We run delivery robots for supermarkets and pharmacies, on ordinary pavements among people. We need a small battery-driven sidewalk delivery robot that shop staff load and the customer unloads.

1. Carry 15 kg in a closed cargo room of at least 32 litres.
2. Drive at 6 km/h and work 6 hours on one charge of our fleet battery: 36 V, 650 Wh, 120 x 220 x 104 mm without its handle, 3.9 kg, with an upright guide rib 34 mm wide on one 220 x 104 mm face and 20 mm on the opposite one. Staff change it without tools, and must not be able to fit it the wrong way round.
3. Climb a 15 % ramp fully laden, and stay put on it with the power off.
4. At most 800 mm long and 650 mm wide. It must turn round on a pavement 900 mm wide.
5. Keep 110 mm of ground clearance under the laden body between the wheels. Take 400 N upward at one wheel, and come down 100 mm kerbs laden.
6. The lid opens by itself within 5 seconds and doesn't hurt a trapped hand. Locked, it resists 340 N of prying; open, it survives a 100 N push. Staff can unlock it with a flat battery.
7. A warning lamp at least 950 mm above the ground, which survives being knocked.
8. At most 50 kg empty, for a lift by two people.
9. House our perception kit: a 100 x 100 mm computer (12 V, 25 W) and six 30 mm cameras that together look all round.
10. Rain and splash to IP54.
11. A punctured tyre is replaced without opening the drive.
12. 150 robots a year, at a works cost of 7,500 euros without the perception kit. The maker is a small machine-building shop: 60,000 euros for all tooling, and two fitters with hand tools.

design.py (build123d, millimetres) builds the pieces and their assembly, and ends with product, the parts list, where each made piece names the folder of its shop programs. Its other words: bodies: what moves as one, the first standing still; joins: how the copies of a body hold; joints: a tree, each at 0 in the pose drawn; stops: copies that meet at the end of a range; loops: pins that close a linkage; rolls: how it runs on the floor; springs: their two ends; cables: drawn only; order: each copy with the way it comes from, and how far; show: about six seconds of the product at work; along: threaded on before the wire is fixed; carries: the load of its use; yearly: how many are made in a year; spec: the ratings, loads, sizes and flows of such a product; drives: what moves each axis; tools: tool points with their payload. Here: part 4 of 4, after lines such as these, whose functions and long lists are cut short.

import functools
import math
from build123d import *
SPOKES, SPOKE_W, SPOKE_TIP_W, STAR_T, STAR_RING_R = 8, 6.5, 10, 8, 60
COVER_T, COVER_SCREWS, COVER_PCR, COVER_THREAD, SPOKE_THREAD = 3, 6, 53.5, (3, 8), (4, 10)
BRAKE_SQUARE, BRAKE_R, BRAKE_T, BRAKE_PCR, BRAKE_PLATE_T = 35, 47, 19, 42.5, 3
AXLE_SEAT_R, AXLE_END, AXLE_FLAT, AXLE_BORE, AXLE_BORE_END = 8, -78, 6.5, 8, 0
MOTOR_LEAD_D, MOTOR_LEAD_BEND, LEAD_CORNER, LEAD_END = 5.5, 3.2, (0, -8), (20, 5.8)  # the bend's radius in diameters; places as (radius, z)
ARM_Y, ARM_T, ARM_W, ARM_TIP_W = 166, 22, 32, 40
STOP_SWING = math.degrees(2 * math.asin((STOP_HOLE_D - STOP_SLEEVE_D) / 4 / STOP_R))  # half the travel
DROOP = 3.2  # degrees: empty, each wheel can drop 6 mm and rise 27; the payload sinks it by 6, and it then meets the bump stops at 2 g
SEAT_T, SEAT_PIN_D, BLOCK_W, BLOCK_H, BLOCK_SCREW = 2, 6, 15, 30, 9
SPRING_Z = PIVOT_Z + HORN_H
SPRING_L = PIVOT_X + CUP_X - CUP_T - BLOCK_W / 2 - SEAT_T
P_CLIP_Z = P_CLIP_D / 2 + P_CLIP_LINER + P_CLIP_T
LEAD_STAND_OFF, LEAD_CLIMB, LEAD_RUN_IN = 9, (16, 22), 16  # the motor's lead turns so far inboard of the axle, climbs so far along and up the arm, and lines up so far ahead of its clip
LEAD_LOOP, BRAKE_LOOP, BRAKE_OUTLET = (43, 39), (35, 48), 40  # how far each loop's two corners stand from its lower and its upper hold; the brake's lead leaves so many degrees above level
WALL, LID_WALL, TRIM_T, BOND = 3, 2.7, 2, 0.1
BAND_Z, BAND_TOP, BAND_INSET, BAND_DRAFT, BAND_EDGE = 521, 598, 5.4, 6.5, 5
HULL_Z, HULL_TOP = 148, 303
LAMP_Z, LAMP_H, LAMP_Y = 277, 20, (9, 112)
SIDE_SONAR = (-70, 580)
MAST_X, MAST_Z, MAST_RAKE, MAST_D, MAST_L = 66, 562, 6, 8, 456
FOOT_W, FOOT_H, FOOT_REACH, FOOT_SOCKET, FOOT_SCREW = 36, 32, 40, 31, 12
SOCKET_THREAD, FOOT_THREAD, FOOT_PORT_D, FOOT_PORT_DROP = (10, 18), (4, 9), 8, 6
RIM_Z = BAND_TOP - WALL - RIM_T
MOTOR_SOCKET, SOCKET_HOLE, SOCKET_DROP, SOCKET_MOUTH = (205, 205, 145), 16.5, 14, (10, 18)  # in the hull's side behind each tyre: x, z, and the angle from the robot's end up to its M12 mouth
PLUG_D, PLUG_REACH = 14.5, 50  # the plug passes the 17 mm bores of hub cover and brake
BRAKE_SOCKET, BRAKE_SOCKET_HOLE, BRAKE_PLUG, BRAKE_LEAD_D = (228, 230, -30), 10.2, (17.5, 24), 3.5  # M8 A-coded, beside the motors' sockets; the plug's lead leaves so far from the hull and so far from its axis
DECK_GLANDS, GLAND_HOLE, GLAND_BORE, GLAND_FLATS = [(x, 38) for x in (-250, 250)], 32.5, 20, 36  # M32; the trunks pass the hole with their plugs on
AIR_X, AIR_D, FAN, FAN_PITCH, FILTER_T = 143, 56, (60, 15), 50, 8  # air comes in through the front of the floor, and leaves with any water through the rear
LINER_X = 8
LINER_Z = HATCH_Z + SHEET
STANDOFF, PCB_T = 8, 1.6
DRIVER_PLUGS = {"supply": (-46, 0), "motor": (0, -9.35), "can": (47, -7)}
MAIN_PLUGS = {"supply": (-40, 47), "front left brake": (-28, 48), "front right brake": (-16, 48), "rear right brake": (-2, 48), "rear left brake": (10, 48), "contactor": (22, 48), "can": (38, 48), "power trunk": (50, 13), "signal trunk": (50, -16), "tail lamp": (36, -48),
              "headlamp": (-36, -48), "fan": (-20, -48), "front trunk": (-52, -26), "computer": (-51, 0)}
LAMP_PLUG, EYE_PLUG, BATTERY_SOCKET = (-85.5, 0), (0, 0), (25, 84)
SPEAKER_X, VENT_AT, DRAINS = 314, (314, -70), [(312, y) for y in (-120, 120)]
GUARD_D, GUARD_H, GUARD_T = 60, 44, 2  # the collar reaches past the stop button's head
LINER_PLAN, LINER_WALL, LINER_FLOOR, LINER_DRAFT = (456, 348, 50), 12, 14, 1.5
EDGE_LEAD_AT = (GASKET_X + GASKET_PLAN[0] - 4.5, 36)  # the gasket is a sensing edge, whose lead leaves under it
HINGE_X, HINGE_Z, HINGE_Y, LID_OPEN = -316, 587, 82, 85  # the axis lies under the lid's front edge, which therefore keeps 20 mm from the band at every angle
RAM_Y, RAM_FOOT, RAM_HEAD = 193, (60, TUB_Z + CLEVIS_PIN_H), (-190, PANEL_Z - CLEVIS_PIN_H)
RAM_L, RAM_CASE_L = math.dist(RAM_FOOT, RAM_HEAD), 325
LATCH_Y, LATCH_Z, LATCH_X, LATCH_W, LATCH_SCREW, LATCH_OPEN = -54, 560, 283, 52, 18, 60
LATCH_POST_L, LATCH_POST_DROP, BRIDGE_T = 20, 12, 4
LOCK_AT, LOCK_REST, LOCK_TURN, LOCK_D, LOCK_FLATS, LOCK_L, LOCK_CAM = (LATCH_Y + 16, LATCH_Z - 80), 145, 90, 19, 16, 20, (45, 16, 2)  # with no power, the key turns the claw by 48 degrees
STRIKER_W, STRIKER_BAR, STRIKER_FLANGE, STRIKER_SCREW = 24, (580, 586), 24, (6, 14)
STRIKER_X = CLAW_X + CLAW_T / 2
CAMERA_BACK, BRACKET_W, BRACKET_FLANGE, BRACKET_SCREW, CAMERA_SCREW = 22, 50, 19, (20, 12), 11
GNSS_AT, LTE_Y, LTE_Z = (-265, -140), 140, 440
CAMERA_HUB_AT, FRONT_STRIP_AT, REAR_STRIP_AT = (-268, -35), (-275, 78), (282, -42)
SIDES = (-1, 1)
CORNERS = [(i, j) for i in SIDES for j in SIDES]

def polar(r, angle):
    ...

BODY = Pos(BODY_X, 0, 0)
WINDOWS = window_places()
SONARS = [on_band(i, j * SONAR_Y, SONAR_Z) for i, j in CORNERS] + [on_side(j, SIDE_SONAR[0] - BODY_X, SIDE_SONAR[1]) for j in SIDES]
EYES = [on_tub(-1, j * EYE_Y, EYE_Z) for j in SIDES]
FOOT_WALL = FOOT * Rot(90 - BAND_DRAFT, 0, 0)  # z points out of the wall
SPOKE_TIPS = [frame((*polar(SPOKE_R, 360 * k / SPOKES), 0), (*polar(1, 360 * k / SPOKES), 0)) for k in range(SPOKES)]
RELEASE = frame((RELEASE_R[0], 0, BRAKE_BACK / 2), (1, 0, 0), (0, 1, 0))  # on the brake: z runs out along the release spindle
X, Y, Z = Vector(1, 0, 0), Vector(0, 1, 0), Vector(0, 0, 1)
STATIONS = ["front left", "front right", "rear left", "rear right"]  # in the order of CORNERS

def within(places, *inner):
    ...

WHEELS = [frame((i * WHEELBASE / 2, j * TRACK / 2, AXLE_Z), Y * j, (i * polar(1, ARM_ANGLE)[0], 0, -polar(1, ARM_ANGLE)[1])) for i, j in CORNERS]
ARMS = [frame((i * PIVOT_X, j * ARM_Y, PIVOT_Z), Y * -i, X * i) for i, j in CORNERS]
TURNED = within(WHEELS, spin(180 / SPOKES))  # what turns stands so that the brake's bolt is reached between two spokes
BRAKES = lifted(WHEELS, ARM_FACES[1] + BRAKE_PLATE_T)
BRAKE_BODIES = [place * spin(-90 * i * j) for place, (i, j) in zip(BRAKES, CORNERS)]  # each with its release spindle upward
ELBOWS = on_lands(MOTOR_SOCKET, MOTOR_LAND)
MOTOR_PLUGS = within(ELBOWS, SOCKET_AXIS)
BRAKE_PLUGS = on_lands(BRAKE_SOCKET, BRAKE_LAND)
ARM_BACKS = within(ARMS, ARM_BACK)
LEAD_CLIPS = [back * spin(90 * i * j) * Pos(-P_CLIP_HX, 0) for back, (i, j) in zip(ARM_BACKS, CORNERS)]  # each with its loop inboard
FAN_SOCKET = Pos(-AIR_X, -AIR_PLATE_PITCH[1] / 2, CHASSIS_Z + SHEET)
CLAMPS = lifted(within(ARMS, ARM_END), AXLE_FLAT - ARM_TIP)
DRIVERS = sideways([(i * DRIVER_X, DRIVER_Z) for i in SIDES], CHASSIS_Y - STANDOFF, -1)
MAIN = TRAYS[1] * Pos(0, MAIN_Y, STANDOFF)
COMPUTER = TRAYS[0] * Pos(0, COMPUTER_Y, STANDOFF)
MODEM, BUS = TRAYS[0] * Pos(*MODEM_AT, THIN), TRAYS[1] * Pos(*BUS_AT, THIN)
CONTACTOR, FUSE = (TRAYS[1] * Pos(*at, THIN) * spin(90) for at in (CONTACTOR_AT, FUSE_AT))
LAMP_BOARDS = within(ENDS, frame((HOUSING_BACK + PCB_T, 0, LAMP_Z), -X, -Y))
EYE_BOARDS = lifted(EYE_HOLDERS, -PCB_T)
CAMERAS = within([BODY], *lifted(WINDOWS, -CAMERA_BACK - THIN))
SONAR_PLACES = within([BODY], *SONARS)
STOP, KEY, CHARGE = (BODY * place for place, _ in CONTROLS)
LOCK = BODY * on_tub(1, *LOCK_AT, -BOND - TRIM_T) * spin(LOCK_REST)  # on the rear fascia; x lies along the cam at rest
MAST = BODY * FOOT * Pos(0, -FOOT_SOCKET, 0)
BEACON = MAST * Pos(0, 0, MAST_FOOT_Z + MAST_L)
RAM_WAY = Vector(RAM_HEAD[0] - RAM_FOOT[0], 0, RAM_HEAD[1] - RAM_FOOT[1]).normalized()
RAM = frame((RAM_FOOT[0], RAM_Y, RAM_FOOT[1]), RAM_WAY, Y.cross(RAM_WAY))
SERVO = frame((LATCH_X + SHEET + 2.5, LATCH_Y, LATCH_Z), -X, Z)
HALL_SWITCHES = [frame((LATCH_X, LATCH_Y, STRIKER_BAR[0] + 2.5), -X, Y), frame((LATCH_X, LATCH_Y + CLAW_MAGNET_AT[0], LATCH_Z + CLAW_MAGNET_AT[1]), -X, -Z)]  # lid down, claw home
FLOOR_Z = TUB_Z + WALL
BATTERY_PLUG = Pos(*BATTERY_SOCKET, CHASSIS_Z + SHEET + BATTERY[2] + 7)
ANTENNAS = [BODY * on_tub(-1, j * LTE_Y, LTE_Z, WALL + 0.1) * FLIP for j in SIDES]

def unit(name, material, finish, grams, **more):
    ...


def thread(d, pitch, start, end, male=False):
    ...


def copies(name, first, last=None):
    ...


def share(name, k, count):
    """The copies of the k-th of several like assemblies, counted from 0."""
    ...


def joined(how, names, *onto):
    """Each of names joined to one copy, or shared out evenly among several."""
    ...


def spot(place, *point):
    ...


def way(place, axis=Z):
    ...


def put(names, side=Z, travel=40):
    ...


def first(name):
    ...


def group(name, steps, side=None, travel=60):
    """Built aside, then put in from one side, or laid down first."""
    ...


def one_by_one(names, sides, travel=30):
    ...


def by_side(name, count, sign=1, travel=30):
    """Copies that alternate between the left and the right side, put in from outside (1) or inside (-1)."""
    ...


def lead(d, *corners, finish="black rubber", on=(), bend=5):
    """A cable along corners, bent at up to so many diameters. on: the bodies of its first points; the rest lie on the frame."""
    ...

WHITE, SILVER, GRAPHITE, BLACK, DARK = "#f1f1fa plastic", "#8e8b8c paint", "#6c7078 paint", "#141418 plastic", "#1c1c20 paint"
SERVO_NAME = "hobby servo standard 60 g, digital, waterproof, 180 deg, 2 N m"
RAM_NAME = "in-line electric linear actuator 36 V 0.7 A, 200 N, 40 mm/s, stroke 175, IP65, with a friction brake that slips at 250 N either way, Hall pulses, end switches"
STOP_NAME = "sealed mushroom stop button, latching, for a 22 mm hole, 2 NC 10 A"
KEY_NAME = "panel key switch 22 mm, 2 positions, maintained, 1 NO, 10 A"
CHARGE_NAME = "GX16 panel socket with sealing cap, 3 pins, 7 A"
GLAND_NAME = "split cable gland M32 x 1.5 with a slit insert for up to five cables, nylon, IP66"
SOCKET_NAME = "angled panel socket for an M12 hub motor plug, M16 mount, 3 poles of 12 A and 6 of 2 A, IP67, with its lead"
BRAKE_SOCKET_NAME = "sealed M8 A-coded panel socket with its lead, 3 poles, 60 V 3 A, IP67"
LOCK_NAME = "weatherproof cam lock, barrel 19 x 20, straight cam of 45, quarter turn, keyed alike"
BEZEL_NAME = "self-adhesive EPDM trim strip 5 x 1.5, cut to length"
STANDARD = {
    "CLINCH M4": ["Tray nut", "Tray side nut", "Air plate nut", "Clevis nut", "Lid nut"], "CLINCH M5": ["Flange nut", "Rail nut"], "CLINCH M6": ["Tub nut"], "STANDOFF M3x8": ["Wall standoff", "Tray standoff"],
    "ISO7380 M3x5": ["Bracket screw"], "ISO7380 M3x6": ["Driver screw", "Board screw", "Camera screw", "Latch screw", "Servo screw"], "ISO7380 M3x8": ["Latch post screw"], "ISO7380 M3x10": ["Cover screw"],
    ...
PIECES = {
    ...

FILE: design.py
    "Latch bush": unit("flanged polymer bush 5 x 7 x 5", "pom", "dark grey plastic", 0.2), "Latch post": unit("hexagon standoff M3 x 20", "brass", "nickel", 3.4, threads=[thread(3, 0.5, (0, 0, 0), (0, 0, LATCH_POST_L))]),
    "Cable gland": unit(GLAND_NAME, "pa6", "black plastic", 26, threads=[thread(32, 1.5, (0, 0, 0), (0, 0, -8.5), True)]), "Cable gland locknut": unit(GLAND_NAME, "pa6", "black plastic", 2, threads=[thread(32, 1.5, (0, 0, 0), (0, 0, 5))]),
    "Motor socket": unit(SOCKET_NAME, "zinc", "nickel", 30, threads=[thread(16, 0.75, (0, 0, 0), (0, 0, 9), True), thread(12, 1, *[(x, 0, -SOCKET_DROP) for x in SOCKET_MOUTH], True)]),
    "Motor socket nut": unit(SOCKET_NAME, "brass", "nickel", 4.5, threads=[thread(16, 0.75, (0, 0, 0), (0, 0, 4))]),
    "Motor plug": unit("straight hub motor plug M12, 14.5 across, 3 poles of 12 A and 6 of 2 A, IP67, moulded on a lead with open ends", "pa6", "black plastic", 12, threads=[thread(12, 1, *[(0, 0, z) for z in SOCKET_MOUTH])]),
    "Brake socket": unit(BRAKE_SOCKET_NAME, "brass", "nickel", 5.6, threads=[thread(10, 0.75, (0, 0, 0), (0, 0, -8), True), thread(8, 1, (0, 0, -8), (0, 0, -1))]),
    "Brake socket nut": unit(BRAKE_SOCKET_NAME, "brass", "nickel", 1, threads=[thread(10, 0.75, (0, 0, 0), (0, 0, 2.5))]),
    "Brake plug": unit("angled M8 A-coded plug, 3 poles, 60 V 3 A, IP67, moulded on the brake's lead", "pa6", "black plastic", 6, threads=[thread(8, 1, (0, 0, WALL - 8), (0, 0, WALL - 1.5), True)]),
    "Fan socket": unit("latching wire-to-wire plug and socket, 2 poles, 3 A, on an adhesive base", "pa6", "white plastic", 1.5),
    "Fan": unit("axial fan 60 x 60 x 15, 12 V 1.5 W, 28 m3/h, IP55", "pbt", "black plastic", 41), "Air filter": unit("slatted filter guard for a 60 mm fan, with mat and seal, IP54", "ABS", "black plastic", 16),
    "Pivot grommet": unit("rubber grommet for a 32 mm hole, 32 x 24, 3 mm panel", "rubber EPDM", "black rubber", 4.2, flexible=True),
    "Tub washer": unit("large washer ISO 7093 M6", "stainless steel", "stainless steel", 2.8),
    "Hatch screw": unit("knurled thumb screw DIN 653 M4 x 8", "stainless steel", "stainless steel", 6, threads=[thread(4, 0.7, (0, 0, 0), (0, 0, -8), True)]),
    "Hull seal": unit("self-adhesive EPDM sponge tape 8 x 3", "foam", "grey rubber", 10), "Band seal": unit("self-adhesive EPDM sponge tape 6 x 4", "foam", "black rubber", 14),
    "Lid gasket": unit("self-adhesive hollow EPDM seal 8 x 12 with a sensing edge inside, 8k2 end resistor; 0.04 N/mm when squeezed by 2 mm, switches at 3.5 mm or 15 N", "rubber EPDM", "black rubber", 110),
    "Brow strip": unit("self-adhesive EPDM bumper strip 8 x 3", "rubber EPDM", "black rubber", 13),
    "End bezel": unit(BEZEL_NAME, "rubber EPDM", "black rubber", 3), "Corner bezel": unit(BEZEL_NAME, "rubber EPDM", "black rubber", 2.4),
    "Thermal pad": unit("very soft thermal gap pad 50 x 20 x 6, 3 W/mK", "silicone", "light blue rubber", 17),
    "Battery": unit("lithium-ion battery pack 36 V 650 Wh, 10s7p 18650 of 2.6 Ah, 40 A protection board and thermistor", "ABS", "#2860b0 plastic", 3900), "Battery plug": unit("XT90 plug, 60 A", "pa6", "yellow plastic", 15),
    "Computer": unit("perception computer 12 V 25 W with heat sink and fan", "aluminium", DARK, 420), "Modem": unit("LTE modem with satellite receiver, USB, 5 V 4 W", "aluminium", "dark grey paint", 160),
    "Contactor": unit("DC contactor 60 V 50 A, coil 12 V 3 W", "pa6", "black plastic", 140), "Fuse holder": unit("two-way fuse holder 58 V with a slow 30 A fuse and a 7.5 A fuse", "pa6", "red plastic", 55),
    "Bus bar": unit("two-pole bus bar 100 A, four studs", "pa6", "black plastic", 90), "Camera hub": unit("six-port camera hub 12 V 3 W, IP65", "ABS", "dark grey plastic", 80),
    "Front junction": unit("sealed plug-in junction block, 8 ways, 6 A, IP65", "ABS", "grey plastic", 18), "Rear junction": unit("sealed plug-in junction block, 26 ways, 6 A, IP65", "ABS", "grey plastic", 50),
    "Camera": unit("wide-angle camera 30 x 30, M12 lens, 5 V 1 W", "aluminium", DARK, 38, threads=[thread(3, 0.5, (i * CAMERA_SCREW, -5, 0), (i * CAMERA_SCREW, -5, -6)) for i in SIDES]),
    "Ultrasonic sensor": unit("sealed ultrasonic sensor 5 V with an echo pulse output, in a 16 mm push-in sleeve", "rubber EPDM", "black rubber", 12), "Antenna": unit("adhesive LTE antenna 100 x 20", "ABS", "black plastic", 9),
    "Satellite antenna": unit("active GNSS patch antenna 28 x 28, stud mount", "ABS", "black plastic", 20), "Hall switch": unit("Hall switch 5 V, open collector, flat case", "ABS", "black plastic", 2),
    "Speaker": unit("speaker 36 mm, 8 ohm, 0.5 W, waterproof", "steel", "black plastic", 7), "Vent": unit("adhesive membrane vent 19 mm", "PET", "white plastic", 0.2),
    "Stop button body": unit(STOP_NAME, "pa6", "yellow plastic", 42, threads=[thread(22, 1.5, (0, 0, -0.5), (0, 0, -13), True)]), "Stop button head": unit(STOP_NAME, "pa6", "red plastic", 14),
    "Stop button nut": unit(STOP_NAME, "pa6", "grey plastic", 4, threads=[thread(22, 1.5, (0, 0, 0), (0, 0, 6))]),
    "Stop button guard": unit("guard collar 60 x 44 for a 22 mm mushroom stop button", "pa6", "yellow plastic", 26),
    "Lock barrel": unit(LOCK_NAME, "zinc die-cast", "chrome", 20.8, threads=[thread(19, 1, (0, 0, 0), (0, 0, -LOCK_L), True)]), "Lock plug": unit(LOCK_NAME, "zinc die-cast, with a zinc steel cam", "zinc steel", 28),
    "Lock nut": unit(LOCK_NAME, "zinc steel", "zinc steel", 3.2, threads=[thread(19, 1, (0, 0, 0), (0, 0, 3))]),
    "Key switch": unit(KEY_NAME, "zinc", "chrome", 56, threads=[thread(22, 1.5, (0, 0, -0.5), (0, 0, -16), True)]), "Key switch nut": unit(KEY_NAME, "pa6", "grey plastic", 3, threads=[thread(22, 1.5, (0, 0, 0), (0, 0, 6))]),
    "Charging socket": unit(CHARGE_NAME, "zinc", "nickel", 14, threads=[thread(16, 1, (0, 0, -0.5), (0, 0, -12), True)]), "Charging socket nut": unit(CHARGE_NAME, "brass", "nickel", 2, threads=[thread(16, 1, (0, 0, 0), (0, 0, 3))]),
    "Servo case": unit(SERVO_NAME, "pa6", "black plastic", 58.8), "Servo output": unit(SERVO_NAME, "brass", "brass", 1.2, threads=[thread(3, 0.5, (0, 0, 15.4), (0, 0, 10.4))]),
    "Lid actuator case": unit(RAM_NAME, "aluminium", "aluminium", 390), "Lid actuator rod": unit(RAM_NAME, "aluminium", "aluminium", 90),
    "Mast": unit("pultruded glass-fibre tube 8 x 5, cut to length", "glass-fibre epoxy", "#303034 plastic", 28), "Beacon lamp": unit("orange LED module 12 V 1 W with driver, 15 x 14", "epoxy", "orange plastic", 3),
    **{name: {"bought": size} for size, names in STANDARD.items() for name in names},
}

BODIES, JOINTS, STOPS, SPRINGS, JOINS = {"frame": ["Chassis-1"]}, [], [], [], []

for k, (name, (i, j)) in enumerate(zip(STATIONS, CORNERS)):
    n, arm, wheel = k + 1, f"{name} arm", f"{name} wheel"
    BODIES[arm] = [f"{piece}-{n}" for piece in ("Arm", "Axle", "Axle gland", "Lead sleeve", "Stator key", "Stator", "Axle clamp", "Pivot sleeve", "Spring cup", "Preload screw", "Preload nut", "Wave washer")]
    BODIES[arm] += [f"{piece}-{n}" for piece in ("Lead clip", "Lead clip liner", "Lead clip washer", "Lead clip screw with thread lock")]
    BODIES[arm] += share("Arm bush", k, 2) + share("Clamp screw", k, 4) + share("Bearing inner ring", k, 2)
    BODIES[wheel] = [f"{piece}-{n}" for piece in ("Hub shell", "Hub cover", "Magnet ring", "Shaft seal", "Hub cap", "Spoke star", "Rim", "Rim tape", "Tyre", "Valve")]
    BODIES[wheel] += share("Bearing outer ring", k, 2) + share("Cover screw", k, COVER_SCREWS) + share("Spoke screw", k, SPOKES) + share("Wheel screw", k, SPOKES)
    BODIES[arm] += [f"{piece}-{n}" for piece in ("Brake plate", "Brake body", "Brake seal", "Brake bolt")] + share("Brake screw", k, 4)
    BODIES[wheel] += [f"Brake disc-{n}"]
    BODIES[f"{name} release"] = [f"Brake release-{n}"]
    JOINS += [[f"Brake seal-{n}", f"Brake body-{n}", "press"]]
    travel = [-DROOP, round(2 * STOP_SWING - DROOP, 1)]
    JOINTS += [{"name": arm, "type": "hinge", "on": "frame", "moves": arm, "at": list(ARMS[k].position), "axis": [0, -i, 0], "range": travel},
               {"name": wheel, "type": "hinge", "on": arm, "moves": wheel, "at": list(WHEELS[k].position), "axis": [0, -1, 0]}]
    key = BRAKE_BODIES[k] * RELEASE
    JOINTS += [{"name": f"{name} release", "type": "hinge", "on": arm, "moves": f"{name} release", "at": list(key.position), "axis": list(way(key)), "holds_by": [f"Brake release-{n}", f"Brake body-{n}"]}]
    STOPS += [{"joint": arm, "at": end, "between": [f"Arm-{n}", f"Stop sleeve-{n}"]} for end in travel]
    SPRINGS.append({"copy": f"Spring-{n}", "from": ["frame", [i * (BLOCK_W / 2 + SEAT_T), j * ARM_Y, SPRING_Z]], "to": [arm, [i * (BLOCK_W / 2 + SEAT_T + SPRING_L), j * ARM_Y, SPRING_Z]]})
    JOINS += joined("press", share("Arm bush", k, 2) + [f"Arm-{n}"], f"Pivot sleeve-{n}") + joined("press", [f"Bearing inner ring-{2 * n - 1}", f"Stator-{n}", f"Stator key-{n}"], f"Axle-{n}")
    JOINS += joined("press", [f"Bearing outer ring-{2 * n - 1}", f"Shaft seal-{n}"], f"Hub cover-{n}") + joined("press", [f"Bearing outer ring-{2 * n}", f"Hub cap-{n}"], f"Hub shell-{n}")
    JOINS += [[f"Magnet ring-{n}", f"Hub shell-{n}", "glue"], [f"Pivot grommet-{n}", "Hull-1", "snap"], [f"Axle clamp-{n}", f"Axle-{n}", "clamp"], [f"Rim tape-{n}", f"Rim-{n}", "glue"]]
    JOINS += [[f"Axle gland-{n}", f"Axle-{n}", "press"], [f"Lead sleeve-{n}", f"Axle gland-{n}", "glue"]]  # neutral-curing silicone adhesive beds the sleeve on the lead, against the gland
    JOINS += joined("press", [f"Tyre-{n}", f"Valve-{n}"], f"Rim-{n}")
    JOINS += [[f"Stop pin-{n}", f"Tie plate-{k % 2 + 1}", "press"], [f"Stop sleeve-{n}", f"Stop pin-{n}", "press"], [f"Spring seat-{n}", f"Spring block-{k % 2 + 1}", "press"]]
    JOINS += [[f"Pivot pin-{n}", f"Tie plate-{k % 2 + 1}", "press"]]

BODIES["lid"] = (["Lid-1", "Lid panel-1", "Lid brace-1", "Nut plate-1", "Striker-1", "Lid magnet-1", "Clevis-2", "Clevis pin-2", "Clip-2", "Left lid arm-1", "Right lid arm-1"] + copies("Hinge bush", 1, 2)
                 + copies("Lid arm screw", 1, 8) + copies("Lid screw", 1, 2) + copies("Lid nut", 1, 2) + copies("Striker screw", 1, 2))
BODIES.update({"claw": ["Claw-1", "Claw magnet-1", "Claw shaft-1", "Claw screw-1", "Servo output-1"], "actuator": ["Lid actuator case-1"], "actuator rod": ["Lid actuator rod-1"], "lock": ["Lock plug-1"]})
LID_SWUNG = Vector(RAM_HEAD[0] - HINGE_X, RAM_HEAD[1] - HINGE_Z).rotate(Axis.Z, LID_OPEN) + Vector(HINGE_X, HINGE_Z)
RAM_STROKE = math.floor(10 * ((LID_SWUNG - Vector(*RAM_FOOT)).length - RAM_L)) / 10
JOINTS += [
    {"name": "latch", "type": "hinge", "on": "frame", "moves": "claw", "at": [STRIKER_X, LATCH_Y, LATCH_Z], "axis": [1, 0, 0], "range": [0, LATCH_OPEN]},
    {"name": "lid", "type": "hinge", "on": "frame", "moves": "lid", "at": [HINGE_X, 0, HINGE_Z], "axis": [0, -1, 0], "range": [0, LID_OPEN], "after": {"latch": LATCH_OPEN}},
    {"name": "actuator swing", "type": "hinge", "on": "frame", "moves": "actuator", "at": list(RAM.position), "axis": [0, 1, 0]},
    {"name": "lid actuator", "type": "slide", "on": "actuator", "moves": "actuator rod", "at": list(spot(RAM, 0, 0, RAM_CASE_L)), "axis": list(RAM_WAY), "range": [0, RAM_STROKE], "after": {"latch": LATCH_OPEN}},
    {"name": "lock", "type": "hinge", "on": "frame", "moves": "lock", "at": list(LOCK.position), "axis": list(-way(LOCK)), "range": [0, LOCK_TURN], "after": {"latch": LATCH_OPEN}, "holds_by": ["Lock plug-1", "Lock barrel-1"]},
]

JOINS += joined("press", copies("Flange nut", 1, 8) + copies("Air plate nut", 1, 8) + copies("Wall standoff", 1, 16), "Chassis-1") + joined("press", copies("Rail nut", 1, 6), "Key rail-1", "Battery rail-1")
JOINS += joined("press", copies("Tray standoff", 1, 8), "Front tray-1", "Rear tray-1") + joined("press", copies("Tray side nut", 1, 8), "Front tray-1", "Rear tray-1")
JOINS += joined("press", copies("Tray nut", 1, 2), "Front tray-1") + joined("press", copies("Tray nut", 3, 8), "Rear tray-1") + joined("press", copies("Tub nut", 1, 6) + copies("Hatch standoff", 1, 6) + copies("Clevis nut", 1, 2), "Deck-1")
JOINS += joined("press", copies("Hinge pin", 1, 2), *copies("Hinge leaf", 1, 2)) + joined("press", copies("Lid nut", 1, 2), "Lid brace-1")
JOINS += joined("glue", copies("Thermal pad", 1, 4) + ["Fan socket-1"], "Chassis-1") + joined("glue", ["Headlamp visor-1", "Tail lamp visor-1", "Lamp housing-1", "Lamp housing-2", "Hull seal-1"], "Hull-1")
JOINS += joined("glue", ["Headlamp lens-1", "Tail lamp lens-1"], "Headlamp visor-1", "Tail lamp visor-1") + joined("glue", ["Hatch gasket-1", "Battery pad-1"], "Hatch-1")
JOINS += joined("glue", ["Fascia-1", "Rear fascia-1", "Brow strip-1", "Brow strip-2", "Speaker-1", "Vent-1", "Camera hub-1", "Front junction-1", "Rear junction-1"] + copies("Eye tape", 1, 2) + copies("Eye holder", 1, 2) + copies("Antenna", 1, 2), "Tub-1")
JOINS += joined("glue", copies("Eye", 1, 2), *copies("Eye tape", 1, 2))
JOINS += joined("glue", ["Band seal-1", "Rim frame-1", "Lid gasket-1", "Satellite antenna-1", "Mast foot-1"] + copies("End window", 1, 2) + copies("Corner window", 1, 4) + copies("End bezel", 1, 2) + copies("Corner bezel", 1, 4), "Sensor band-1")
JOINS += joined("press", copies("Ultrasonic sensor", 1, 6) + ["Mast lead seal-1"], "Sensor band-1") + joined("press", copies("Hinge bush", 1, 2), "Left lid arm-1", "Right lid arm-1")
JOINS += [["Latch bush-1", "Latch bridge-1", "press"], ["Claw magnet-1", "Claw-1", "glue"], ["Lid magnet-1", "Striker-1", "glue"], ["Liner-1", "Hatch-1", "rests"], ["Edge lead seal-1", "Rim frame-1", "press"]] + joined("glue", copies("Hall switch", 1, 2), "Latch bracket-1")
JOINS += joined("glue", ["Lid-1", "Nut plate-1"], "Lid panel-1")
JOINS += [["Lid brace-1", "Lid panel-1", "glue"]]  # elastic polyurethane with spacer beads, as the panel grows more with heat than the brace
JOINS += [["Claw-1", "Claw shaft-1", "glue"]]  # retaining compound fills the play on the claw's flats
JOINS += [["Battery plug-1", "Battery-1", "press"]]  # its two sprung contacts grip, and it pulls out by hand
JOINS += joined("glue", ["Mast spring base-1", "Pennant-1", "Beacon base-1"], "Mast-1") + joined("glue", ["Beacon lamp-1", "Beacon lens-1"], "Beacon base-1")


def brake_steps(k):
    n, out = k + 1, way(BRAKES[k])
    unit_parts = [f"Brake body-{n}", f"Brake disc-{n}", f"Brake release-{n}"]
    return group(f"brake {n}", [{"put": unit_parts}, put(f"Brake seal-{n}", out), put(f"Brake plate-{n}", -out), put(share("Brake screw", k, 4), -out)], -out)


def wheel_steps(k):
    n, out = k + 1, way(WHEELS[k])
    axle = [first(f"Axle-{n}"), put(f"Stator key-{n}", way(WHEELS[k], X)), put(f"Stator-{n}", out, 80), put(f"Wave washer-{n}", out), {"put": [f"Lead sleeve-{n}"], "in_place": "threaded"}]
    axle += [put(f"Axle gland-{n}", -out)]  # the lead's open end goes in through gland and sleeve, and is soldered to the stator; cover and brake then pass over its plug
    cover = [first(f"Hub cover-{n}"), put(f"Shaft seal-{n}", -out), put([f"Bearing outer ring-{2 * n - 1}", f"Bearing inner ring-{2 * n - 1}"], out)]
    steps = [first(f"Hub shell-{n}"), put(f"Spoke star-{n}", out, 70), put(share("Wheel screw", k, SPOKES), out, 70), put(f"Rim-{n}", out, 80), *one_by_one(share("Spoke screw", k, SPOKES), map(way, within(TURNED[k:n], *SPOKE_TIPS)))]
    steps += [put([f"Bearing outer ring-{2 * n}", f"Bearing inner ring-{2 * n}"], -out, 90), put(f"Magnet ring-{n}", -out, 70), *group(f"stator {n}", axle, -out, 90), *group(f"cover {n}", cover, -out, 80)]
    steps += [put(share("Cover screw", k, COVER_SCREWS), -out), put(f"Hub cap-{n}", out), {"put": [f"Rim tape-{n}"], "in_place": "wound"}]
    steps += [{"put": [f"Valve-{n}"], "in_place": "threaded"}, put(f"Tyre-{n}", out, 90)]  # the limp tube's valve is threaded through its hole, and the tyre is levered over the rim
    fixing = [put(f"Axle clamp-{n}", way(CLAMPS[k]), 20), put(share("Clamp screw", k, 4), way(CLAMPS[k]), 20)]
    up = way(ARM_BACKS[k])
    fixing += [{"put": [f"Lead clip-{n}", f"Lead clip liner-{n}"], "path": [list(up * 75 + out * 32), [-CORNERS[k][0] * 115, 0, 20], list(out * 120)]}]  # in between the tyres, and down behind its own
    fixing += [put(f"Lead clip washer-{n}", up, 15), put(f"Lead clip screw with thread lock-{n}", up, 15), put(f"Motor plug-{n}", way(MOTOR_PLUGS[k]), 12)]
    fixing += [put(f"Brake plug-{n}", -way(BRAKE_PLUGS[k]), 12), put(f"Brake bolt-{n}", out, 120)]
    return group(f"wheel {n}", steps + brake_steps(k), out, 120) + fixing  # the brake goes on the axle on the bench, and its bolt goes in last


def arm_steps(k):
    n, out = k + 1, way(WHEELS[k])
    return [first(f"Arm-{n}"), put(f"Pivot sleeve-{n}", -out), *one_by_one(share("Arm bush", k, 2), (out, -out))]


def side_steps(s):
    """One side's suspension: the pins go through the arms and are pressed into the tie plate, with the springs slack; the whole goes through the hull, and only then are the springs preloaded."""
    out, mine = Y * SIDES[s], (s + 1, s + 3)
    steps = [first(f"Tie plate-{s + 1}"), put([f"Stop pin-{n}" for n in mine], -out), put([f"Stop sleeve-{n}" for n in mine], -out), put(f"Spring block-{s + 1}", -out), put([f"Block screw-{n}" for n in mine], out)]
    for n, i in zip(mine, SIDES):
        steps += [put(f"Spring seat-{n}", X * i, 20), put(f"Spring-{n}", X * i, 20), put(f"Spring cup-{n}", X * i, 20), *group(f"arm {n}", arm_steps(n - 1), -out)]
        steps += [put(f"Damper shim-{n}", -out), put(f"Damper spring-{n}", -out), put(f"Pivot pin-{n}", -out, 70)]
    preload = [step for n, i in zip(mine, SIDES) for step in group(f"preload {n}", [first(f"Preload screw-{n}"), put(f"Preload nut-{n}", X * -i)], X * i, 40)]
    return group(f"suspension {s + 1}", steps, out, 80) + [put([f"Pivot washer-{n}" for n in mine], out), put([f"Pivot screw-{n}" for n in mine], out, 100), *preload]


def tray_steps(k):
    tray, nuts = ("Front tray-1", copies("Tray nut", 1, 2)) if k == 0 else ("Rear tray-1", copies("Tray nut", 3, 8))
    steps = [first(tray), put(share("Tray standoff", k, 4), -Z), put(nuts, -Z), *[put(share("Tray side nut", k, 4)[s::2], Y * -j) for s, j in enumerate(SIDES)]]
    return group(f"tray {k + 1}", steps, X * SIDES[k], 140)


def lamp_steps(k):
    out, name = X * SIDES[k], ("Headlamp", "Tail lamp")[k]
    lamp = [first(f"Lamp housing-{k + 1}"), put(f"Lamp board-{k + 1}", -out), put(share("Lamp screw", k, 4), -out)]
    return [*group(f"visor {k + 1}", [first(f"{name} visor-1"), put(f"{name} lens-1", -out, 80)], out, 90), *group(f"lamp {k + 1}", lamp, -out, 60)]


def eye_steps(k):
    out = way(EYES[k])
    return [put(f"Eye tape-{k + 1}", out), put(f"Eye-{k + 1}", out), *group(f"eye {k + 1}", [first(f"Eye holder-{k + 1}"), put(f"Eye board-{k + 1}", -out), put(share("Eye screw", k, 2), -out)], -out)]


def camera_steps(k):
    out = way(CAMERAS[k])
    return group(f"camera {k + 1}", [first(f"Camera bracket-{k + 1}"), put(f"Camera-{k + 1}", -out), put(share("Camera screw", k, 2), out)], -Z, 90)


def lid_arm_steps(k):
    return group(f"lid arm {k + 1}", [first(("Left lid arm-1", "Right lid arm-1")[k]), put(f"Hinge bush-{k + 1}", Y * -SIDES[k])], Z)


HULL_STEPS = [first("Hull-1"), *one_by_one(copies("Motor socket", 1, 4), [-way(place) for place in ELBOWS]), *one_by_one(copies("Motor socket nut", 1, 4), map(way, ELBOWS)),
              *one_by_one(copies("Brake socket", 1, 4), map(way, BRAKE_PLUGS)), *one_by_one(copies("Brake socket nut", 1, 4), [-way(place) for place in BRAKE_PLUGS]),
              *by_side("Pivot grommet", 4), *lamp_steps(0), *lamp_steps(1), put("Hull seal-1")]
AIR_STEPS = [*group("fan", [first("Air plate-1"), put("Fan-1"), put(copies("Fan screw", 1, 2))], -Z), put("Air plate-2", -Z), put(copies("Air plate screw", 1, 8) + copies("Air filter", 1, 2), -Z), put(copies("Filter screw", 1, 6), -Z)]
DECK_STEPS = [first("Deck-1"), put(copies("Tub nut", 1, 6) + copies("Hatch standoff", 1, 6) + copies("Clevis nut", 1, 2), -Z), put(copies("Cable gland", 1, 2) + copies("Post", 1, 4) + ["Clevis-1"]),
              put(copies("Post foot screw", 1, 4) + copies("Cable gland locknut", 1, 2), -Z), put(copies("Clevis screw", 1, 2))]
TUB_STEPS = [first("Tub-1"), put("Fascia-1", -X, 70), put("Brow strip-1", -X, 70), put("Rear fascia-1", X, 70), put("Brow strip-2", X, 70), *eye_steps(0), *eye_steps(1),
             put(["Speaker-1", "Vent-1", "Camera hub-1", "Front junction-1", "Rear junction-1"], Z, 240), put("Stop button guard-1", way(STOP)),
             put(["Stop button body-1", "Stop button head-1"], way(STOP), 100), put("Stop button nut-1", -way(STOP), 60), put("Key switch-1", way(KEY), 70), put("Key switch nut-1", -way(KEY), 60),
             put("Charging socket-1", way(CHARGE)), put("Charging socket nut-1", -way(CHARGE)), put(copies("Antenna", 1, 2), X),
             put("Lock barrel-1", way(LOCK)), put("Lock nut-1", -way(LOCK)), put("Lock plug-1", -way(LOCK))]
LATCH_STEPS = [first("Latch bracket-1"), put(["Servo case-1", "Servo output-1"], X), put(copies("Servo screw", 1, 4), X), put(copies("Hall switch", 1, 2) + copies("Latch post", 1, 2), -X), put(copies("Latch post screw", 1, 2), X),
               *group("claw", [first("Claw shaft-1"), put("Claw-1", -X), put("Claw magnet-1", X)], -X), *group("bridge", [first("Latch bridge-1"), put("Latch bush-1", X)], -X), put(copies("Latch post screw", 3, 4) + ["Claw screw-1"], -X)]
BAND_STEPS = [first("Sensor band-1"), *one_by_one(copies("End window", 1, 2) + copies("Corner window", 1, 4), [-way(w) for w in WINDOWS]),
              *one_by_one(copies("End bezel", 1, 2) + copies("Corner bezel", 1, 4), map(way, WINDOWS)), put("Rim frame-1", -Z, 100), put(copies("Hinge leaf", 1, 2)), put(copies("Hinge screw", 1, 8) + ["Edge lead seal-1"], -Z),
              *one_by_one(copies("Ultrasonic sensor", 1, 6), map(way, SONARS)), put("Mast foot-1", way(FOOT_WALL)), put(copies("Foot washer", 1, 2) + ["Mast lead seal-1"], -way(FOOT_WALL)), put(copies("Foot screw", 1, 2), -way(FOOT_WALL)),
              *[step for k in range(6) for step in camera_steps(k)], put(copies("Bracket screw", 1, 12), -Z),
              *group("latch", LATCH_STEPS, -Z, 100), put(copies("Latch screw", 1, 2), -Z), put(["Satellite antenna-1", "Lid gasket-1"]), put("Band seal-1", Z, 110)]
LID_STEPS = [first("Lid panel-1"), *group("brace", [first("Lid brace-1"), put(copies("Lid nut", 1, 2))], Z), put("Nut plate-1"), *lid_arm_steps(0), *lid_arm_steps(1), put(copies("Lid arm screw", 1, 8), -Z),
             put("Lid-1", Z, 60), put(["Striker-1", "Clevis-2"], -Z), put(copies("Striker screw", 1, 2) + copies("Lid screw", 1, 2), -Z), put("Lid magnet-1", Y)]
MAST_WAY = way(MAST)
MAST_STEPS = [first("Mast spring base-1"), put("Mast-1", MAST_WAY), put("Pennant-1", MAST_WAY, 180), put("Beacon base-1", MAST_WAY), put("Beacon lamp-1", MAST_WAY), put("Beacon lens-1", MAST_WAY)]
ORDER = [
    first("Chassis-1"), put(copies("Flange nut", 1, 8), -Z), put(copies("Air plate nut", 1, 8) + ["Fan socket-1"]), *by_side("Wall standoff", 16),
    *[step for k, rail in enumerate(("Key rail-1", "Battery rail-1")) for step in group(f"rail {k + 1}", [first(rail), put(share("Rail nut", k, 3))], Z, 170)],
    put(copies("Cross member", 1, 2), Z, 140), *by_side("Thermal pad", 4, -1), *by_side("Motor driver", 4, -1), *by_side("Driver screw", 16, -1), *tray_steps(0), *tray_steps(1), *by_side("Tray screw", 8),
    put(["Computer-1", "Modem-1", "Main board-1", "Contactor-1", "Fuse holder-1", "Bus bar-1"], Z, 100), put(copies("Board screw", 1, 8) + copies("Unit screw", 1, 8)),
    *group("hull", HULL_STEPS, -Z, 180), put(copies("Hull washer", 1, 6), -Z), put(copies("Hull screw", 1, 6), -Z), *side_steps(0), *side_steps(1), *[step for k in range(4) for step in wheel_steps(k)],
    *group("deck", DECK_STEPS, Z), put(copies("Deck screw", 1, 8)), *group("tub", TUB_STEPS, Z, 310), put(copies("Tub washer", 1, 6)), put(copies("Tub screw", 1, 6)),
    put(["Lid actuator case-1", "Lid actuator rod-1"], Z, 320), put("Clevis pin-1", -Y), put("Clip-1"), *group("band", BAND_STEPS, Z, 120), put(copies("Post head screw", 1, 4)),
    put("Battery-1", Z, 470), {"put": ["Battery plug-1"], "path": [[12, 0, 0], [0, 0, 360]]}, *group("hatch", [first("Hatch-1"), put(["Hatch gasket-1", "Battery pad-1"], -Z)], Z, 330), put(copies("Hatch screw", 1, 6)), put("Liner-1", Z, 320),
    *group("lid", LID_STEPS, Z),  # with the claw open, the finished lid is hung by three pins
    *one_by_one(copies("Hinge pin", 1, 2), (Y, -Y), 40), put("Clevis pin-2", Y, 23.5), put("Clip-2", -Z, 15), *AIR_STEPS, *group("mast", MAST_STEPS, MAST_WAY),
]


def on_driver(k, name, out=0.5, up=0):
    return spot(DRIVERS[k], DRIVER_PLUGS[name][0], DRIVER_PLUGS[name][1] + up, PCB_T + out)


def from_main(name, z, by=0):
    """Up from a plug of the main board to the height z."""
    return rise(spot(MAIN, MAIN_PLUGS[name][0] + by, MAIN_PLUGS[name][1], PCB_T + 0.5), z)


def rise(point, z):
    return [Vector(point), Vector(*tuple(point)[:2], z)]


def into(place, *point, out=Z, by=20):
    """The last two corners of a cable that ends at a point of a placed part."""
    return [spot(place, *(Vector(point) + out * by)), spot(place, *point)]


def past_battery(j, z):
    """From the rear bay to the front bay, between the battery and the chassis wall."""
    return [(x, j * y, z) for x, y in ((98, 100), (70, 120), (-70, 120), (-98, 100))]


def past_liner(j, z):
    """From behind the liner to the front of it, inside the posts."""
    return [(x, j * y, z) for x, y in ((246, 80), (246, 176), (200, 222), (-186, 222), (-238, 170), (-238, 90))]


def port(at, height, x, y, z):
    """Up from a port in the top of a unit on the tub's floor."""
    return rise((at[0] + x, at[1] + y, FLOOR_Z + height), z)


def hub_port(x, y, z):
    return port(CAMERA_HUB_AT, 18, x, y, z)


def front_port(x, y, z):
    return port(FRONT_STRIP_AT, 16, x, y, z)


def rear_port(x, y, z):
    return port(REAR_STRIP_AT, 16, x, y, z)


def through_deck(k, x, y, low, high):
    return [(DECK_GLANDS[k][0] + x, DECK_GLANDS[k][1] + y, z) for z in (low, high)]


def from_socket(place, back, by):
    """The first two corners of the lead inside the hull, from the back of a socket."""
    return into(place, 0, 0, back, by=by)[::-1]


def down_to(points):
    """A sensor's lead ends with these corners; it comes up to them from 390 above the floor."""
    return [(points[0].X, points[0].Y, 390), *points]


RED, BLUE, GREY = "red rubber", "blue rubber", "grey rubber"
FUSE_LOGIC, FUSE_IN, FUSE_OUT = (spot(FUSE, x, 0, 28) for x in (-15, 0, 15))
CONTACTOR_IN, CONTACTOR_OUT = (spot(CONTACTOR, x, 0, 48) for x in (-11, 11))
BUS_STUDS = [spot(BUS, x, 0, 22) for x in (-30, -10, 10, 30)]  # minus, minus, plus, plus
BATTERY_MINUS, BATTERY_PLUS = (spot(BATTERY_PLUG, 14, y, 0) for y in (-5.5, 5.5))
SOCKETS = [spot(COMPUTER, x, 41, PCB_T + 15) for x in (-28.5, -9.5, 9.5, 28.5)]
LENS_LEADS = [into(place, 0, -15, -9, out=-Y, by=45) for place in CAMERAS]
SONAR_LEADS = [into(place, 0, 0, -20, out=-Z, by=14) for place in SONAR_PLACES]

CABLES = [
    lead(4.5, BATTERY_PLUS, BATTERY_PLUS + X * 25, *rise(FUSE_IN, BATTERY_PLUS.Z)[::-1], finish=RED),
    lead(4.5, BATTERY_MINUS, BATTERY_MINUS + X * 39, (BATTERY_MINUS.X + 39, BUS_STUDS[0].Y, BATTERY_MINUS.Z), *rise(BUS_STUDS[0], BATTERY_MINUS.Z)[::-1]),
    lead(4.5, *rise(FUSE_OUT, 285), *rise(CONTACTOR_IN, 285)[::-1], finish=RED),
    lead(4.5, *rise(CONTACTOR_OUT, 294), *rise(BUS_STUDS[3], 294)[::-1], finish=RED),
    lead(2.4, *rise(FUSE_LOGIC, 258), *from_main("supply", 258, -2)[::-1], finish=RED),
    lead(2.4, *rise(BUS_STUDS[0] - Y * 3, 252), (BUS_STUDS[0].X + 8, 4, 254), *from_main("supply", 252, 2)[::-1]),
    lead(3, *from_main("contactor", 250), *into(CONTACTOR, -22, 10, 32, out=-X, by=14)),
    lead(4.5, *from_main("computer", 283), *past_battery(-1, 283)[1:], *rise(SOCKETS[3], 283)[::-1], finish=GREY),
    lead(3.5, *rise(SOCKETS[2], 262), *into(MODEM, 9.5, 0, 24)),
    lead(3, *from_main("headlamp", 289), *past_battery(-1, 289)[1:], *into(LAMP_BOARDS[0], *LAMP_PLUG, -0.5, out=-Z, by=35)),
    lead(3, *from_main("tail lamp", LAMP_Z), *into(LAMP_BOARDS[1], *LAMP_PLUG, -0.5, out=-Z, by=35)),
    lead(6, *from_main("front trunk", 295), *past_battery(-1, 295)[1:], (-205, -60, 285), *through_deck(0, 0, 4.5, 272, 352), *front_port(0, 0, 352)[::-1], finish=GREY),
    lead(10.5, *from_main("power trunk", 262), *through_deck(1, 0, 4.2, 262, 376), *rear_port(0, -30, 376)[::-1], finish=GREY, bend=3),
    lead(7.5, *from_main("signal trunk", 252), *through_deck(1, 0, -5.3, 252, 358), *rear_port(0, -10, 358)[::-1], finish=GREY, bend=3),
    lead(2, *from_main("fan", 271), *past_battery(-1, 271)[1:], (-224, -100, 271), (-224, -44, 196), *into(FAN_SOCKET, -5, 0, 7, by=28)),
    lead(2, *rise(spot(FAN_SOCKET, 5, 0, 7), 200), (-AIR_X + 5, 18, 200), (-AIR_X + 27, 18, 200), (-AIR_X + 27, 18, HULL_Z + FAN[1])),  # long enough to lower the fan out of the hull and unplug it
    lead(5, *rise(SOCKETS[0], 276), *through_deck(0, 0, -4, 276, 352), *hub_port(8, 36, 352)[::-1], finish=BLUE),
    # the CAN bus runs round the four drivers, and carries their logic supply and their precharge
    lead(4, *from_main("can", 276), (214, 30, 276), (214, 100, 272), on_driver(3, "can", 24, -2), on_driver(3, "can", up=-2), finish=BLUE),
    lead(4, on_driver(3, "can", up=2), on_driver(3, "can", 20, 2), (150, 100, 286), *past_battery(1, 286)[:3], (-80, 98, 270), on_driver(1, "can", 24, -2), on_driver(1, "can", up=-2), finish=BLUE),
    lead(4, on_driver(1, "can", up=2), on_driver(1, "can", 40, 2), (-104, 0, 292), (-196, -40, 276), on_driver(0, "can", 30, -2), on_driver(0, "can", up=-2), finish=BLUE),
    lead(4, on_driver(0, "can", up=2), on_driver(0, "can", 20, 2), (-150, -100, 278), *past_battery(-1, 278)[:0:-1], (80, -98, 268), on_driver(2, "can", 24), on_driver(2, "can"), finish=BLUE),
    # antennas
    lead(1.8, *into(MODEM, -30, -10, 24)[::-1], *through_deck(0, -5, 0, 280, 340), (-282, 0, 385), (-282, -110, 385), (*GNSS_AT, 430), (*GNSS_AT, RIM_Z - 3)),
    *[lead(1.8, *into(MODEM, -30, 10 + 8 * j, 24)[::-1], *through_deck(0, 5, j * 1.2, 284, 362), (-288, j * 100, 362), *into(place, 0, 50, 1.5, out=Y, by=22)) for j, place in zip(SIDES, ANTENNAS)],
    # cameras
    lead(3.5, *hub_port(0, 24, 400), *LENS_LEADS[0]),
    lead(3.5, *hub_port(14, 10, 420), *past_liner(1, 506)[::-1], *LENS_LEADS[1]),
    lead(3.5, *hub_port(0, -40, 380), (-243, -90, 420), (-243, -140, 470), *LENS_LEADS[2]),
    lead(3.5, *hub_port(0, 10, 390), (-243, 90, 430), (-243, 140, 470), *LENS_LEADS[3]),
    lead(3.5, *hub_port(14, -30, 420), *past_liner(-1, 500)[:1:-1], *LENS_LEADS[4]),
    lead(3.5, *hub_port(14, -4, 420), *past_liner(1, 500)[:1:-1], *LENS_LEADS[5]),
    # from the two junctions
    *[lead(3, *front_port(-5, 6 * j + 8, 345), *down_to(SONAR_LEADS[k])) for k, j in enumerate(SIDES)],
    *[lead(3, *front_port(0, 15 * j, 400), *past_liner(j, 480)[:2:-1], (SIDE_SONAR[0] - 45, j * 216, 550), *into(SONAR_PLACES[k + 4], 0, 0, -20, out=-Z, by=12)) for k, j in enumerate(SIDES)],
    *[lead(2.5, *front_port(5, 5 * j + 10, 350), *down_to(into(place, *EYE_PLUG, -0.5, out=-Z, by=18))) for j, place in zip(SIDES, EYE_BOARDS)],
    *[lead(3, *rear_port(7, 50 * j, 345), *down_to(SONAR_LEADS[k + 2])) for k, j in enumerate(SIDES)],
    lead(4, *rear_port(6, 16, 370), *down_to(into(STOP, 0, 0, GUARD_T - 47, out=-Z)), finish=RED),
    lead(4, *rear_port(-6, 48, 350), *down_to(into(KEY, 0, 0, -45, out=-Z))),
    lead(5, *rear_port(6, -38, 350), *down_to(into(CHARGE, 0, 0, -12, out=-Z, by=26))),
    lead(2, *rear_port(8, 40, 336), *rise((SPEAKER_X, 0, FLOOR_Z + 5.5), 336)[::-1]),
    lead(3, *rear_port(6, -48, 400), (spot(SERVO, 0, 0, -21).X, LATCH_Y - 36, 470), (spot(SERVO, 0, 0, -21).X, LATCH_Y - 36, LATCH_Z - 41), *into(SERVO, -30.3, 0, -21, out=-X, by=11)),
    lead(2, *rear_port(-6, -50, 360), (LATCH_X - 2, LATCH_Y - 32, 420), (LATCH_X - 2, LATCH_Y - 32, STRIKER_BAR[0] + 2.5), (LATCH_X - 2, LATCH_Y - 7.5, STRIKER_BAR[0] + 2.5)),
    lead(2, *rear_port(-6, -40, 380), *into(HALL_SWITCHES[1], 7.5, 0, 2, out=X, by=20)),
    lead(3, *rear_port(-6, 28, 400), (*EDGE_LEAD_AT, 500), (*EDGE_LEAD_AT, BAND_TOP)),
    lead(4, *into(RAM, 14, 0, 40, out=X, by=24)[::-1], (120, 215, 372), *past_liner(1, 372)[2::-1], *rear_port(-6, 8, 372)[::-1], on=["actuator"] * 2),
    lead(2.2, *rear_port(-6, -30, 345), *past_liner(-1, 345)[:3], (MAST_X, -215, 345), spot(BODY * FOOT_WALL, 0, -FOOT_PORT_DROP, -22), spot(BODY * FOOT_WALL, 0, -FOOT_PORT_DROP, FOOT_SOCKET - 0.5), spot(MAST, 0, 0, 10), spot(BEACON, 0, 0, 3)),
]
for k, (name, (i, j)) in enumerate(zip(STATIONS, CORNERS)):
    turn, (along, up) = AXLE_END - LEAD_STAND_OFF, LEAD_CLIMB
    climb = [spot(WHEELS[k], *point) for point in ((LEAD_END[0], 0, LEAD_END[1]), (0, *LEAD_CORNER), (0, 0, turn), (-along, -i * j * up, turn))]
    ahead, clip, behind = (spot(LEAD_CLIPS[k], 0, i * j * s, P_CLIP_Z) for s in (-LEAD_RUN_IN, 0, LEAD_LOOP[0]))
    on_arm = lead(MOTOR_LEAD_D, *climb, ahead, clip, on=[f"{name} arm"] * 10, bend=MOTOR_LEAD_BEND)
    loop = lead(MOTOR_LEAD_D, clip, behind, *into(MOTOR_PLUGS[k], 0, 0, PLUG_REACH, by=LEAD_LOOP[1]), on=[f"{name} arm"] * 2)
    CABLES.append({**on_arm, "through": on_arm["through"] + loop["through"][1:]})
    riser = [(i * 224, j * 96, z) for z in (MOTOR_SOCKET[1], on_driver(k, "motor").Z)]  # round the outer end of the tray
    CABLES.append(lead(MOTOR_LEAD_D, *from_socket(ELBOWS[k], 9, 13), *riser, on_driver(k, "motor", 26), on_driver(k, "motor"), bend=MOTOR_LEAD_BEND))
    for pole, (stud, finish) in enumerate(zip(BUS_STUDS[1:3], ("black rubber", RED))):
        z, up = 268 + 4 * pole - 10 * (i > 0), 4 * pole - 2
        middle = [(stud.X, j * 90, z), *past_battery(j, z)[1:3]] if i < 0 else [(stud.X, j * 74, z)]
        CABLES.append(lead(3.4, *rise(stud + Vector(2 * i, 2 * j), z), *middle, on_driver(k, "supply", 30, up), on_driver(k, "supply", up=up), finish=finish))
    u, v = polar(1, BRAKE_OUTLET)
    coil = [spot(BRAKES[k], 0, 0, 6) + Vector(i * u, 0, v) * r for r in (BRAKE_R, BRAKE_R + BRAKE_LOOP[0])]
    CABLES.append(lead(BRAKE_LEAD_D, *coil, *into(BRAKE_PLUGS[k], BRAKE_PLUG[1], 0, -BRAKE_PLUG[0], out=X, by=BRAKE_LOOP[1]), on=[f"{name} arm"] * 2, bend=8))
    inside = [(236, j * 100, 236), (226, 30 * j - 10, 246)] if i > 0 else [(-200, j * 108, 246), (-120, j * 108, 246), *past_battery(j, 246)[2:0:-1], (122, j * 108, 246)]
    CABLES.append(lead(2.2, *from_socket(BRAKE_PLUGS[k], WALL + 7, 7), *inside, *from_main(f"{name} brake", 246)[::-1]))

product = {
    "name": "Sidewalk delivery robot",
    "yearly": 150,

    "pieces": PIECES,
    "bodies": BODIES,
    "joins": JOINS,
    "joints": JOINTS,
    "stops": STOPS,
    "springs": SPRINGS,
    "loops": [{"between": ["actuator rod", "lid"], "at": [RAM_HEAD[0], RAM_Y, RAM_HEAD[1]], "axis": [0, 1, 0]}],
    "drives": [{"joint": f"{name} wheel", "by": [f"Stator-{k + 1}", f"Magnet ring-{k + 1}"], "rated": 5.6, "peak": 20, "speed": 746, "brake": True} for k, name in enumerate(STATIONS)] + [
        {"joint": "lid actuator", "by": ["Lid actuator case-1", "Lid actuator rod-1"], "rated": 200, "peak": 200, "speed": 40, "brake": True},  # its friction brake holds the lid, and slips under 32 to 46 N at the lid's edge
        {"joint": "latch", "by": ["Servo case-1", "Servo output-1"], "rated": 0.65, "peak": 1.7, "speed": 300}],  # the servo runs on 5 V
    "rolls": {"along": [-1, 0, 0], "wheels": [[f"{name} wheel", f"Tyre-{k + 1}"] for k, name in enumerate(STATIONS)]},
    "tools": [{"on": "Liner-1", "at": [LINER_X, 0, LINER_Z + LINER_FLOOR], "payload_kg": 15}],
    "carries": [{"on": ["Liner-1"], "newtons": 150}],
    # 36 V traction rail, held to 34 A: battery, two-pole XT90 plug, slow 30 A fuse, contactor and bus bar in 6 mm2; from the bus bar a 2.5 mm2 pair to each of the four motor drivers (10 A in the phases).
    # Each driver fills its capacitors through 1 kohm from behind the stop button; the contactor closes at 90 %. A 43 V suppressor on each clamps the rail, and over 46 V they short their motors instead of feeding back.
    # 36 V logic rail, 4.3 A at most: a 7.5 A fuse of its own at the battery, the main board's 5 A fuse and the key switch. The charging socket feeds the battery side of the key switch through a 5 A fuse and a diode.
    # 12 V from the main board, 4.1 A: computer, modem, camera hub, cameras; behind a 1.5 A fuse lamps, eyes, beacon, fan and contactor coil. 5 V 0.6 A: ultrasonic sensors, Hall switches, speaker amplifier, and the buffer that drives the gates of all low-side switches.
    # 36 V behind the stop button, 2.6 A at most: brakes, lid actuator, the latch servo's 5 V 3 A converter, precharge. The controller and the drivers read it.
    # Power trunk, 12 x 0.75 mm2: key switch, stop button, charger, lid actuator, servo supply. Signal trunk, 14 x 0.25 mm2, and front trunk, 8 x 0.25 mm2: sensors, sensing edge, servo pulse, speaker, beacon, eyes.
    # Wheel motors: three phases, five Hall wires and the thermistor's wire through a gland in the hollow axle, up the arm's inner face and through a clip on its back to a plug in the hull's side, and from its socket to the driver.
    # A loop above the arm takes up its travel; the brakes' leads loop above the brakes. No lead or plug lies under the hull.
    # Laden, a turn on the spot takes 10 to 14 N m for two seconds, which the motors bear for a tenth of the time; each driver reads its motor's thermistor, and lowers the current from 100 C to nil at 130 C.
    # CAN bus: from the main board to the rear right, front right, front left and rear left driver, with 120 ohm at both ends. Every controller has a crystal; each driver's DIP switch says which wheel it drives.
    # Parking brakes: each on a low-side switch of the main board, by an M8 plug of its own; 36 V for 0.3 s, the rear pair after the front pair, then chopped to 18 V (4.8 W). A service key frees them, which opens their circuit: the board sees it, and the robot won't drive.
    # Lid actuator: H-bridge that pulls with 50 N at most; the controller reads its current and pulses, and reverses it. The lid's gasket is a sensing edge, which cuts the pull by itself. Latch servo: PWM.
    # Stop button and watchdog lie in series with the contactor's coil. Either cuts the wheel drives, whose drivers then short all four motors, and lets the brakes close; the button also cuts lid and latch. Computer and modem stay on.
    # Cameras: by the hub to the computer. Ultrasonic sensors (behind suppressors and dividers) and two Hall switches (lid down, claw home; locked is both): inputs of the main board, by the trunks. Antennas: coax to the modem.
    # The hull's fan: a plug of the main board, and a socket beside the fan's opening.
    # On the move: 12 V rail 50 W, converters and logic 7 W, brakes 19 W, traction 29 W, which is 105 W; six hours take 630 of the pack's 650 Wh.
    "cables": CABLES,
    "order": ORDER,
    "show": [{"light": True, "seconds": 0.3}, {"move": {"roll": 600}, "seconds": 2}, {"move": {"latch": LATCH_OPEN}, "seconds": 0.5}, {"move": {"lid actuator": RAM_STROKE}, "seconds": 1.8},
             {"move": {"lid actuator": 0}, "seconds": 1.5}, {"move": {"latch": 0}, "seconds": 0.4}, {"move": {"roll": 0}, "seconds": 1.5}],
    "spec": {"grams": 42000, "volts": 36, "watts": 105, "run_hours": 6, "ip": 54,
             "loads": [{"on": "Striker-1", "newtons": 340, "way": [0, 0, 1]}, {"joint": "lid", "newtons": 100}, {"on": "Tyre-1", "newtons": 400, "way": [0, 0, 1]}]},  # prying, a hand on the open lid, a kerb
}
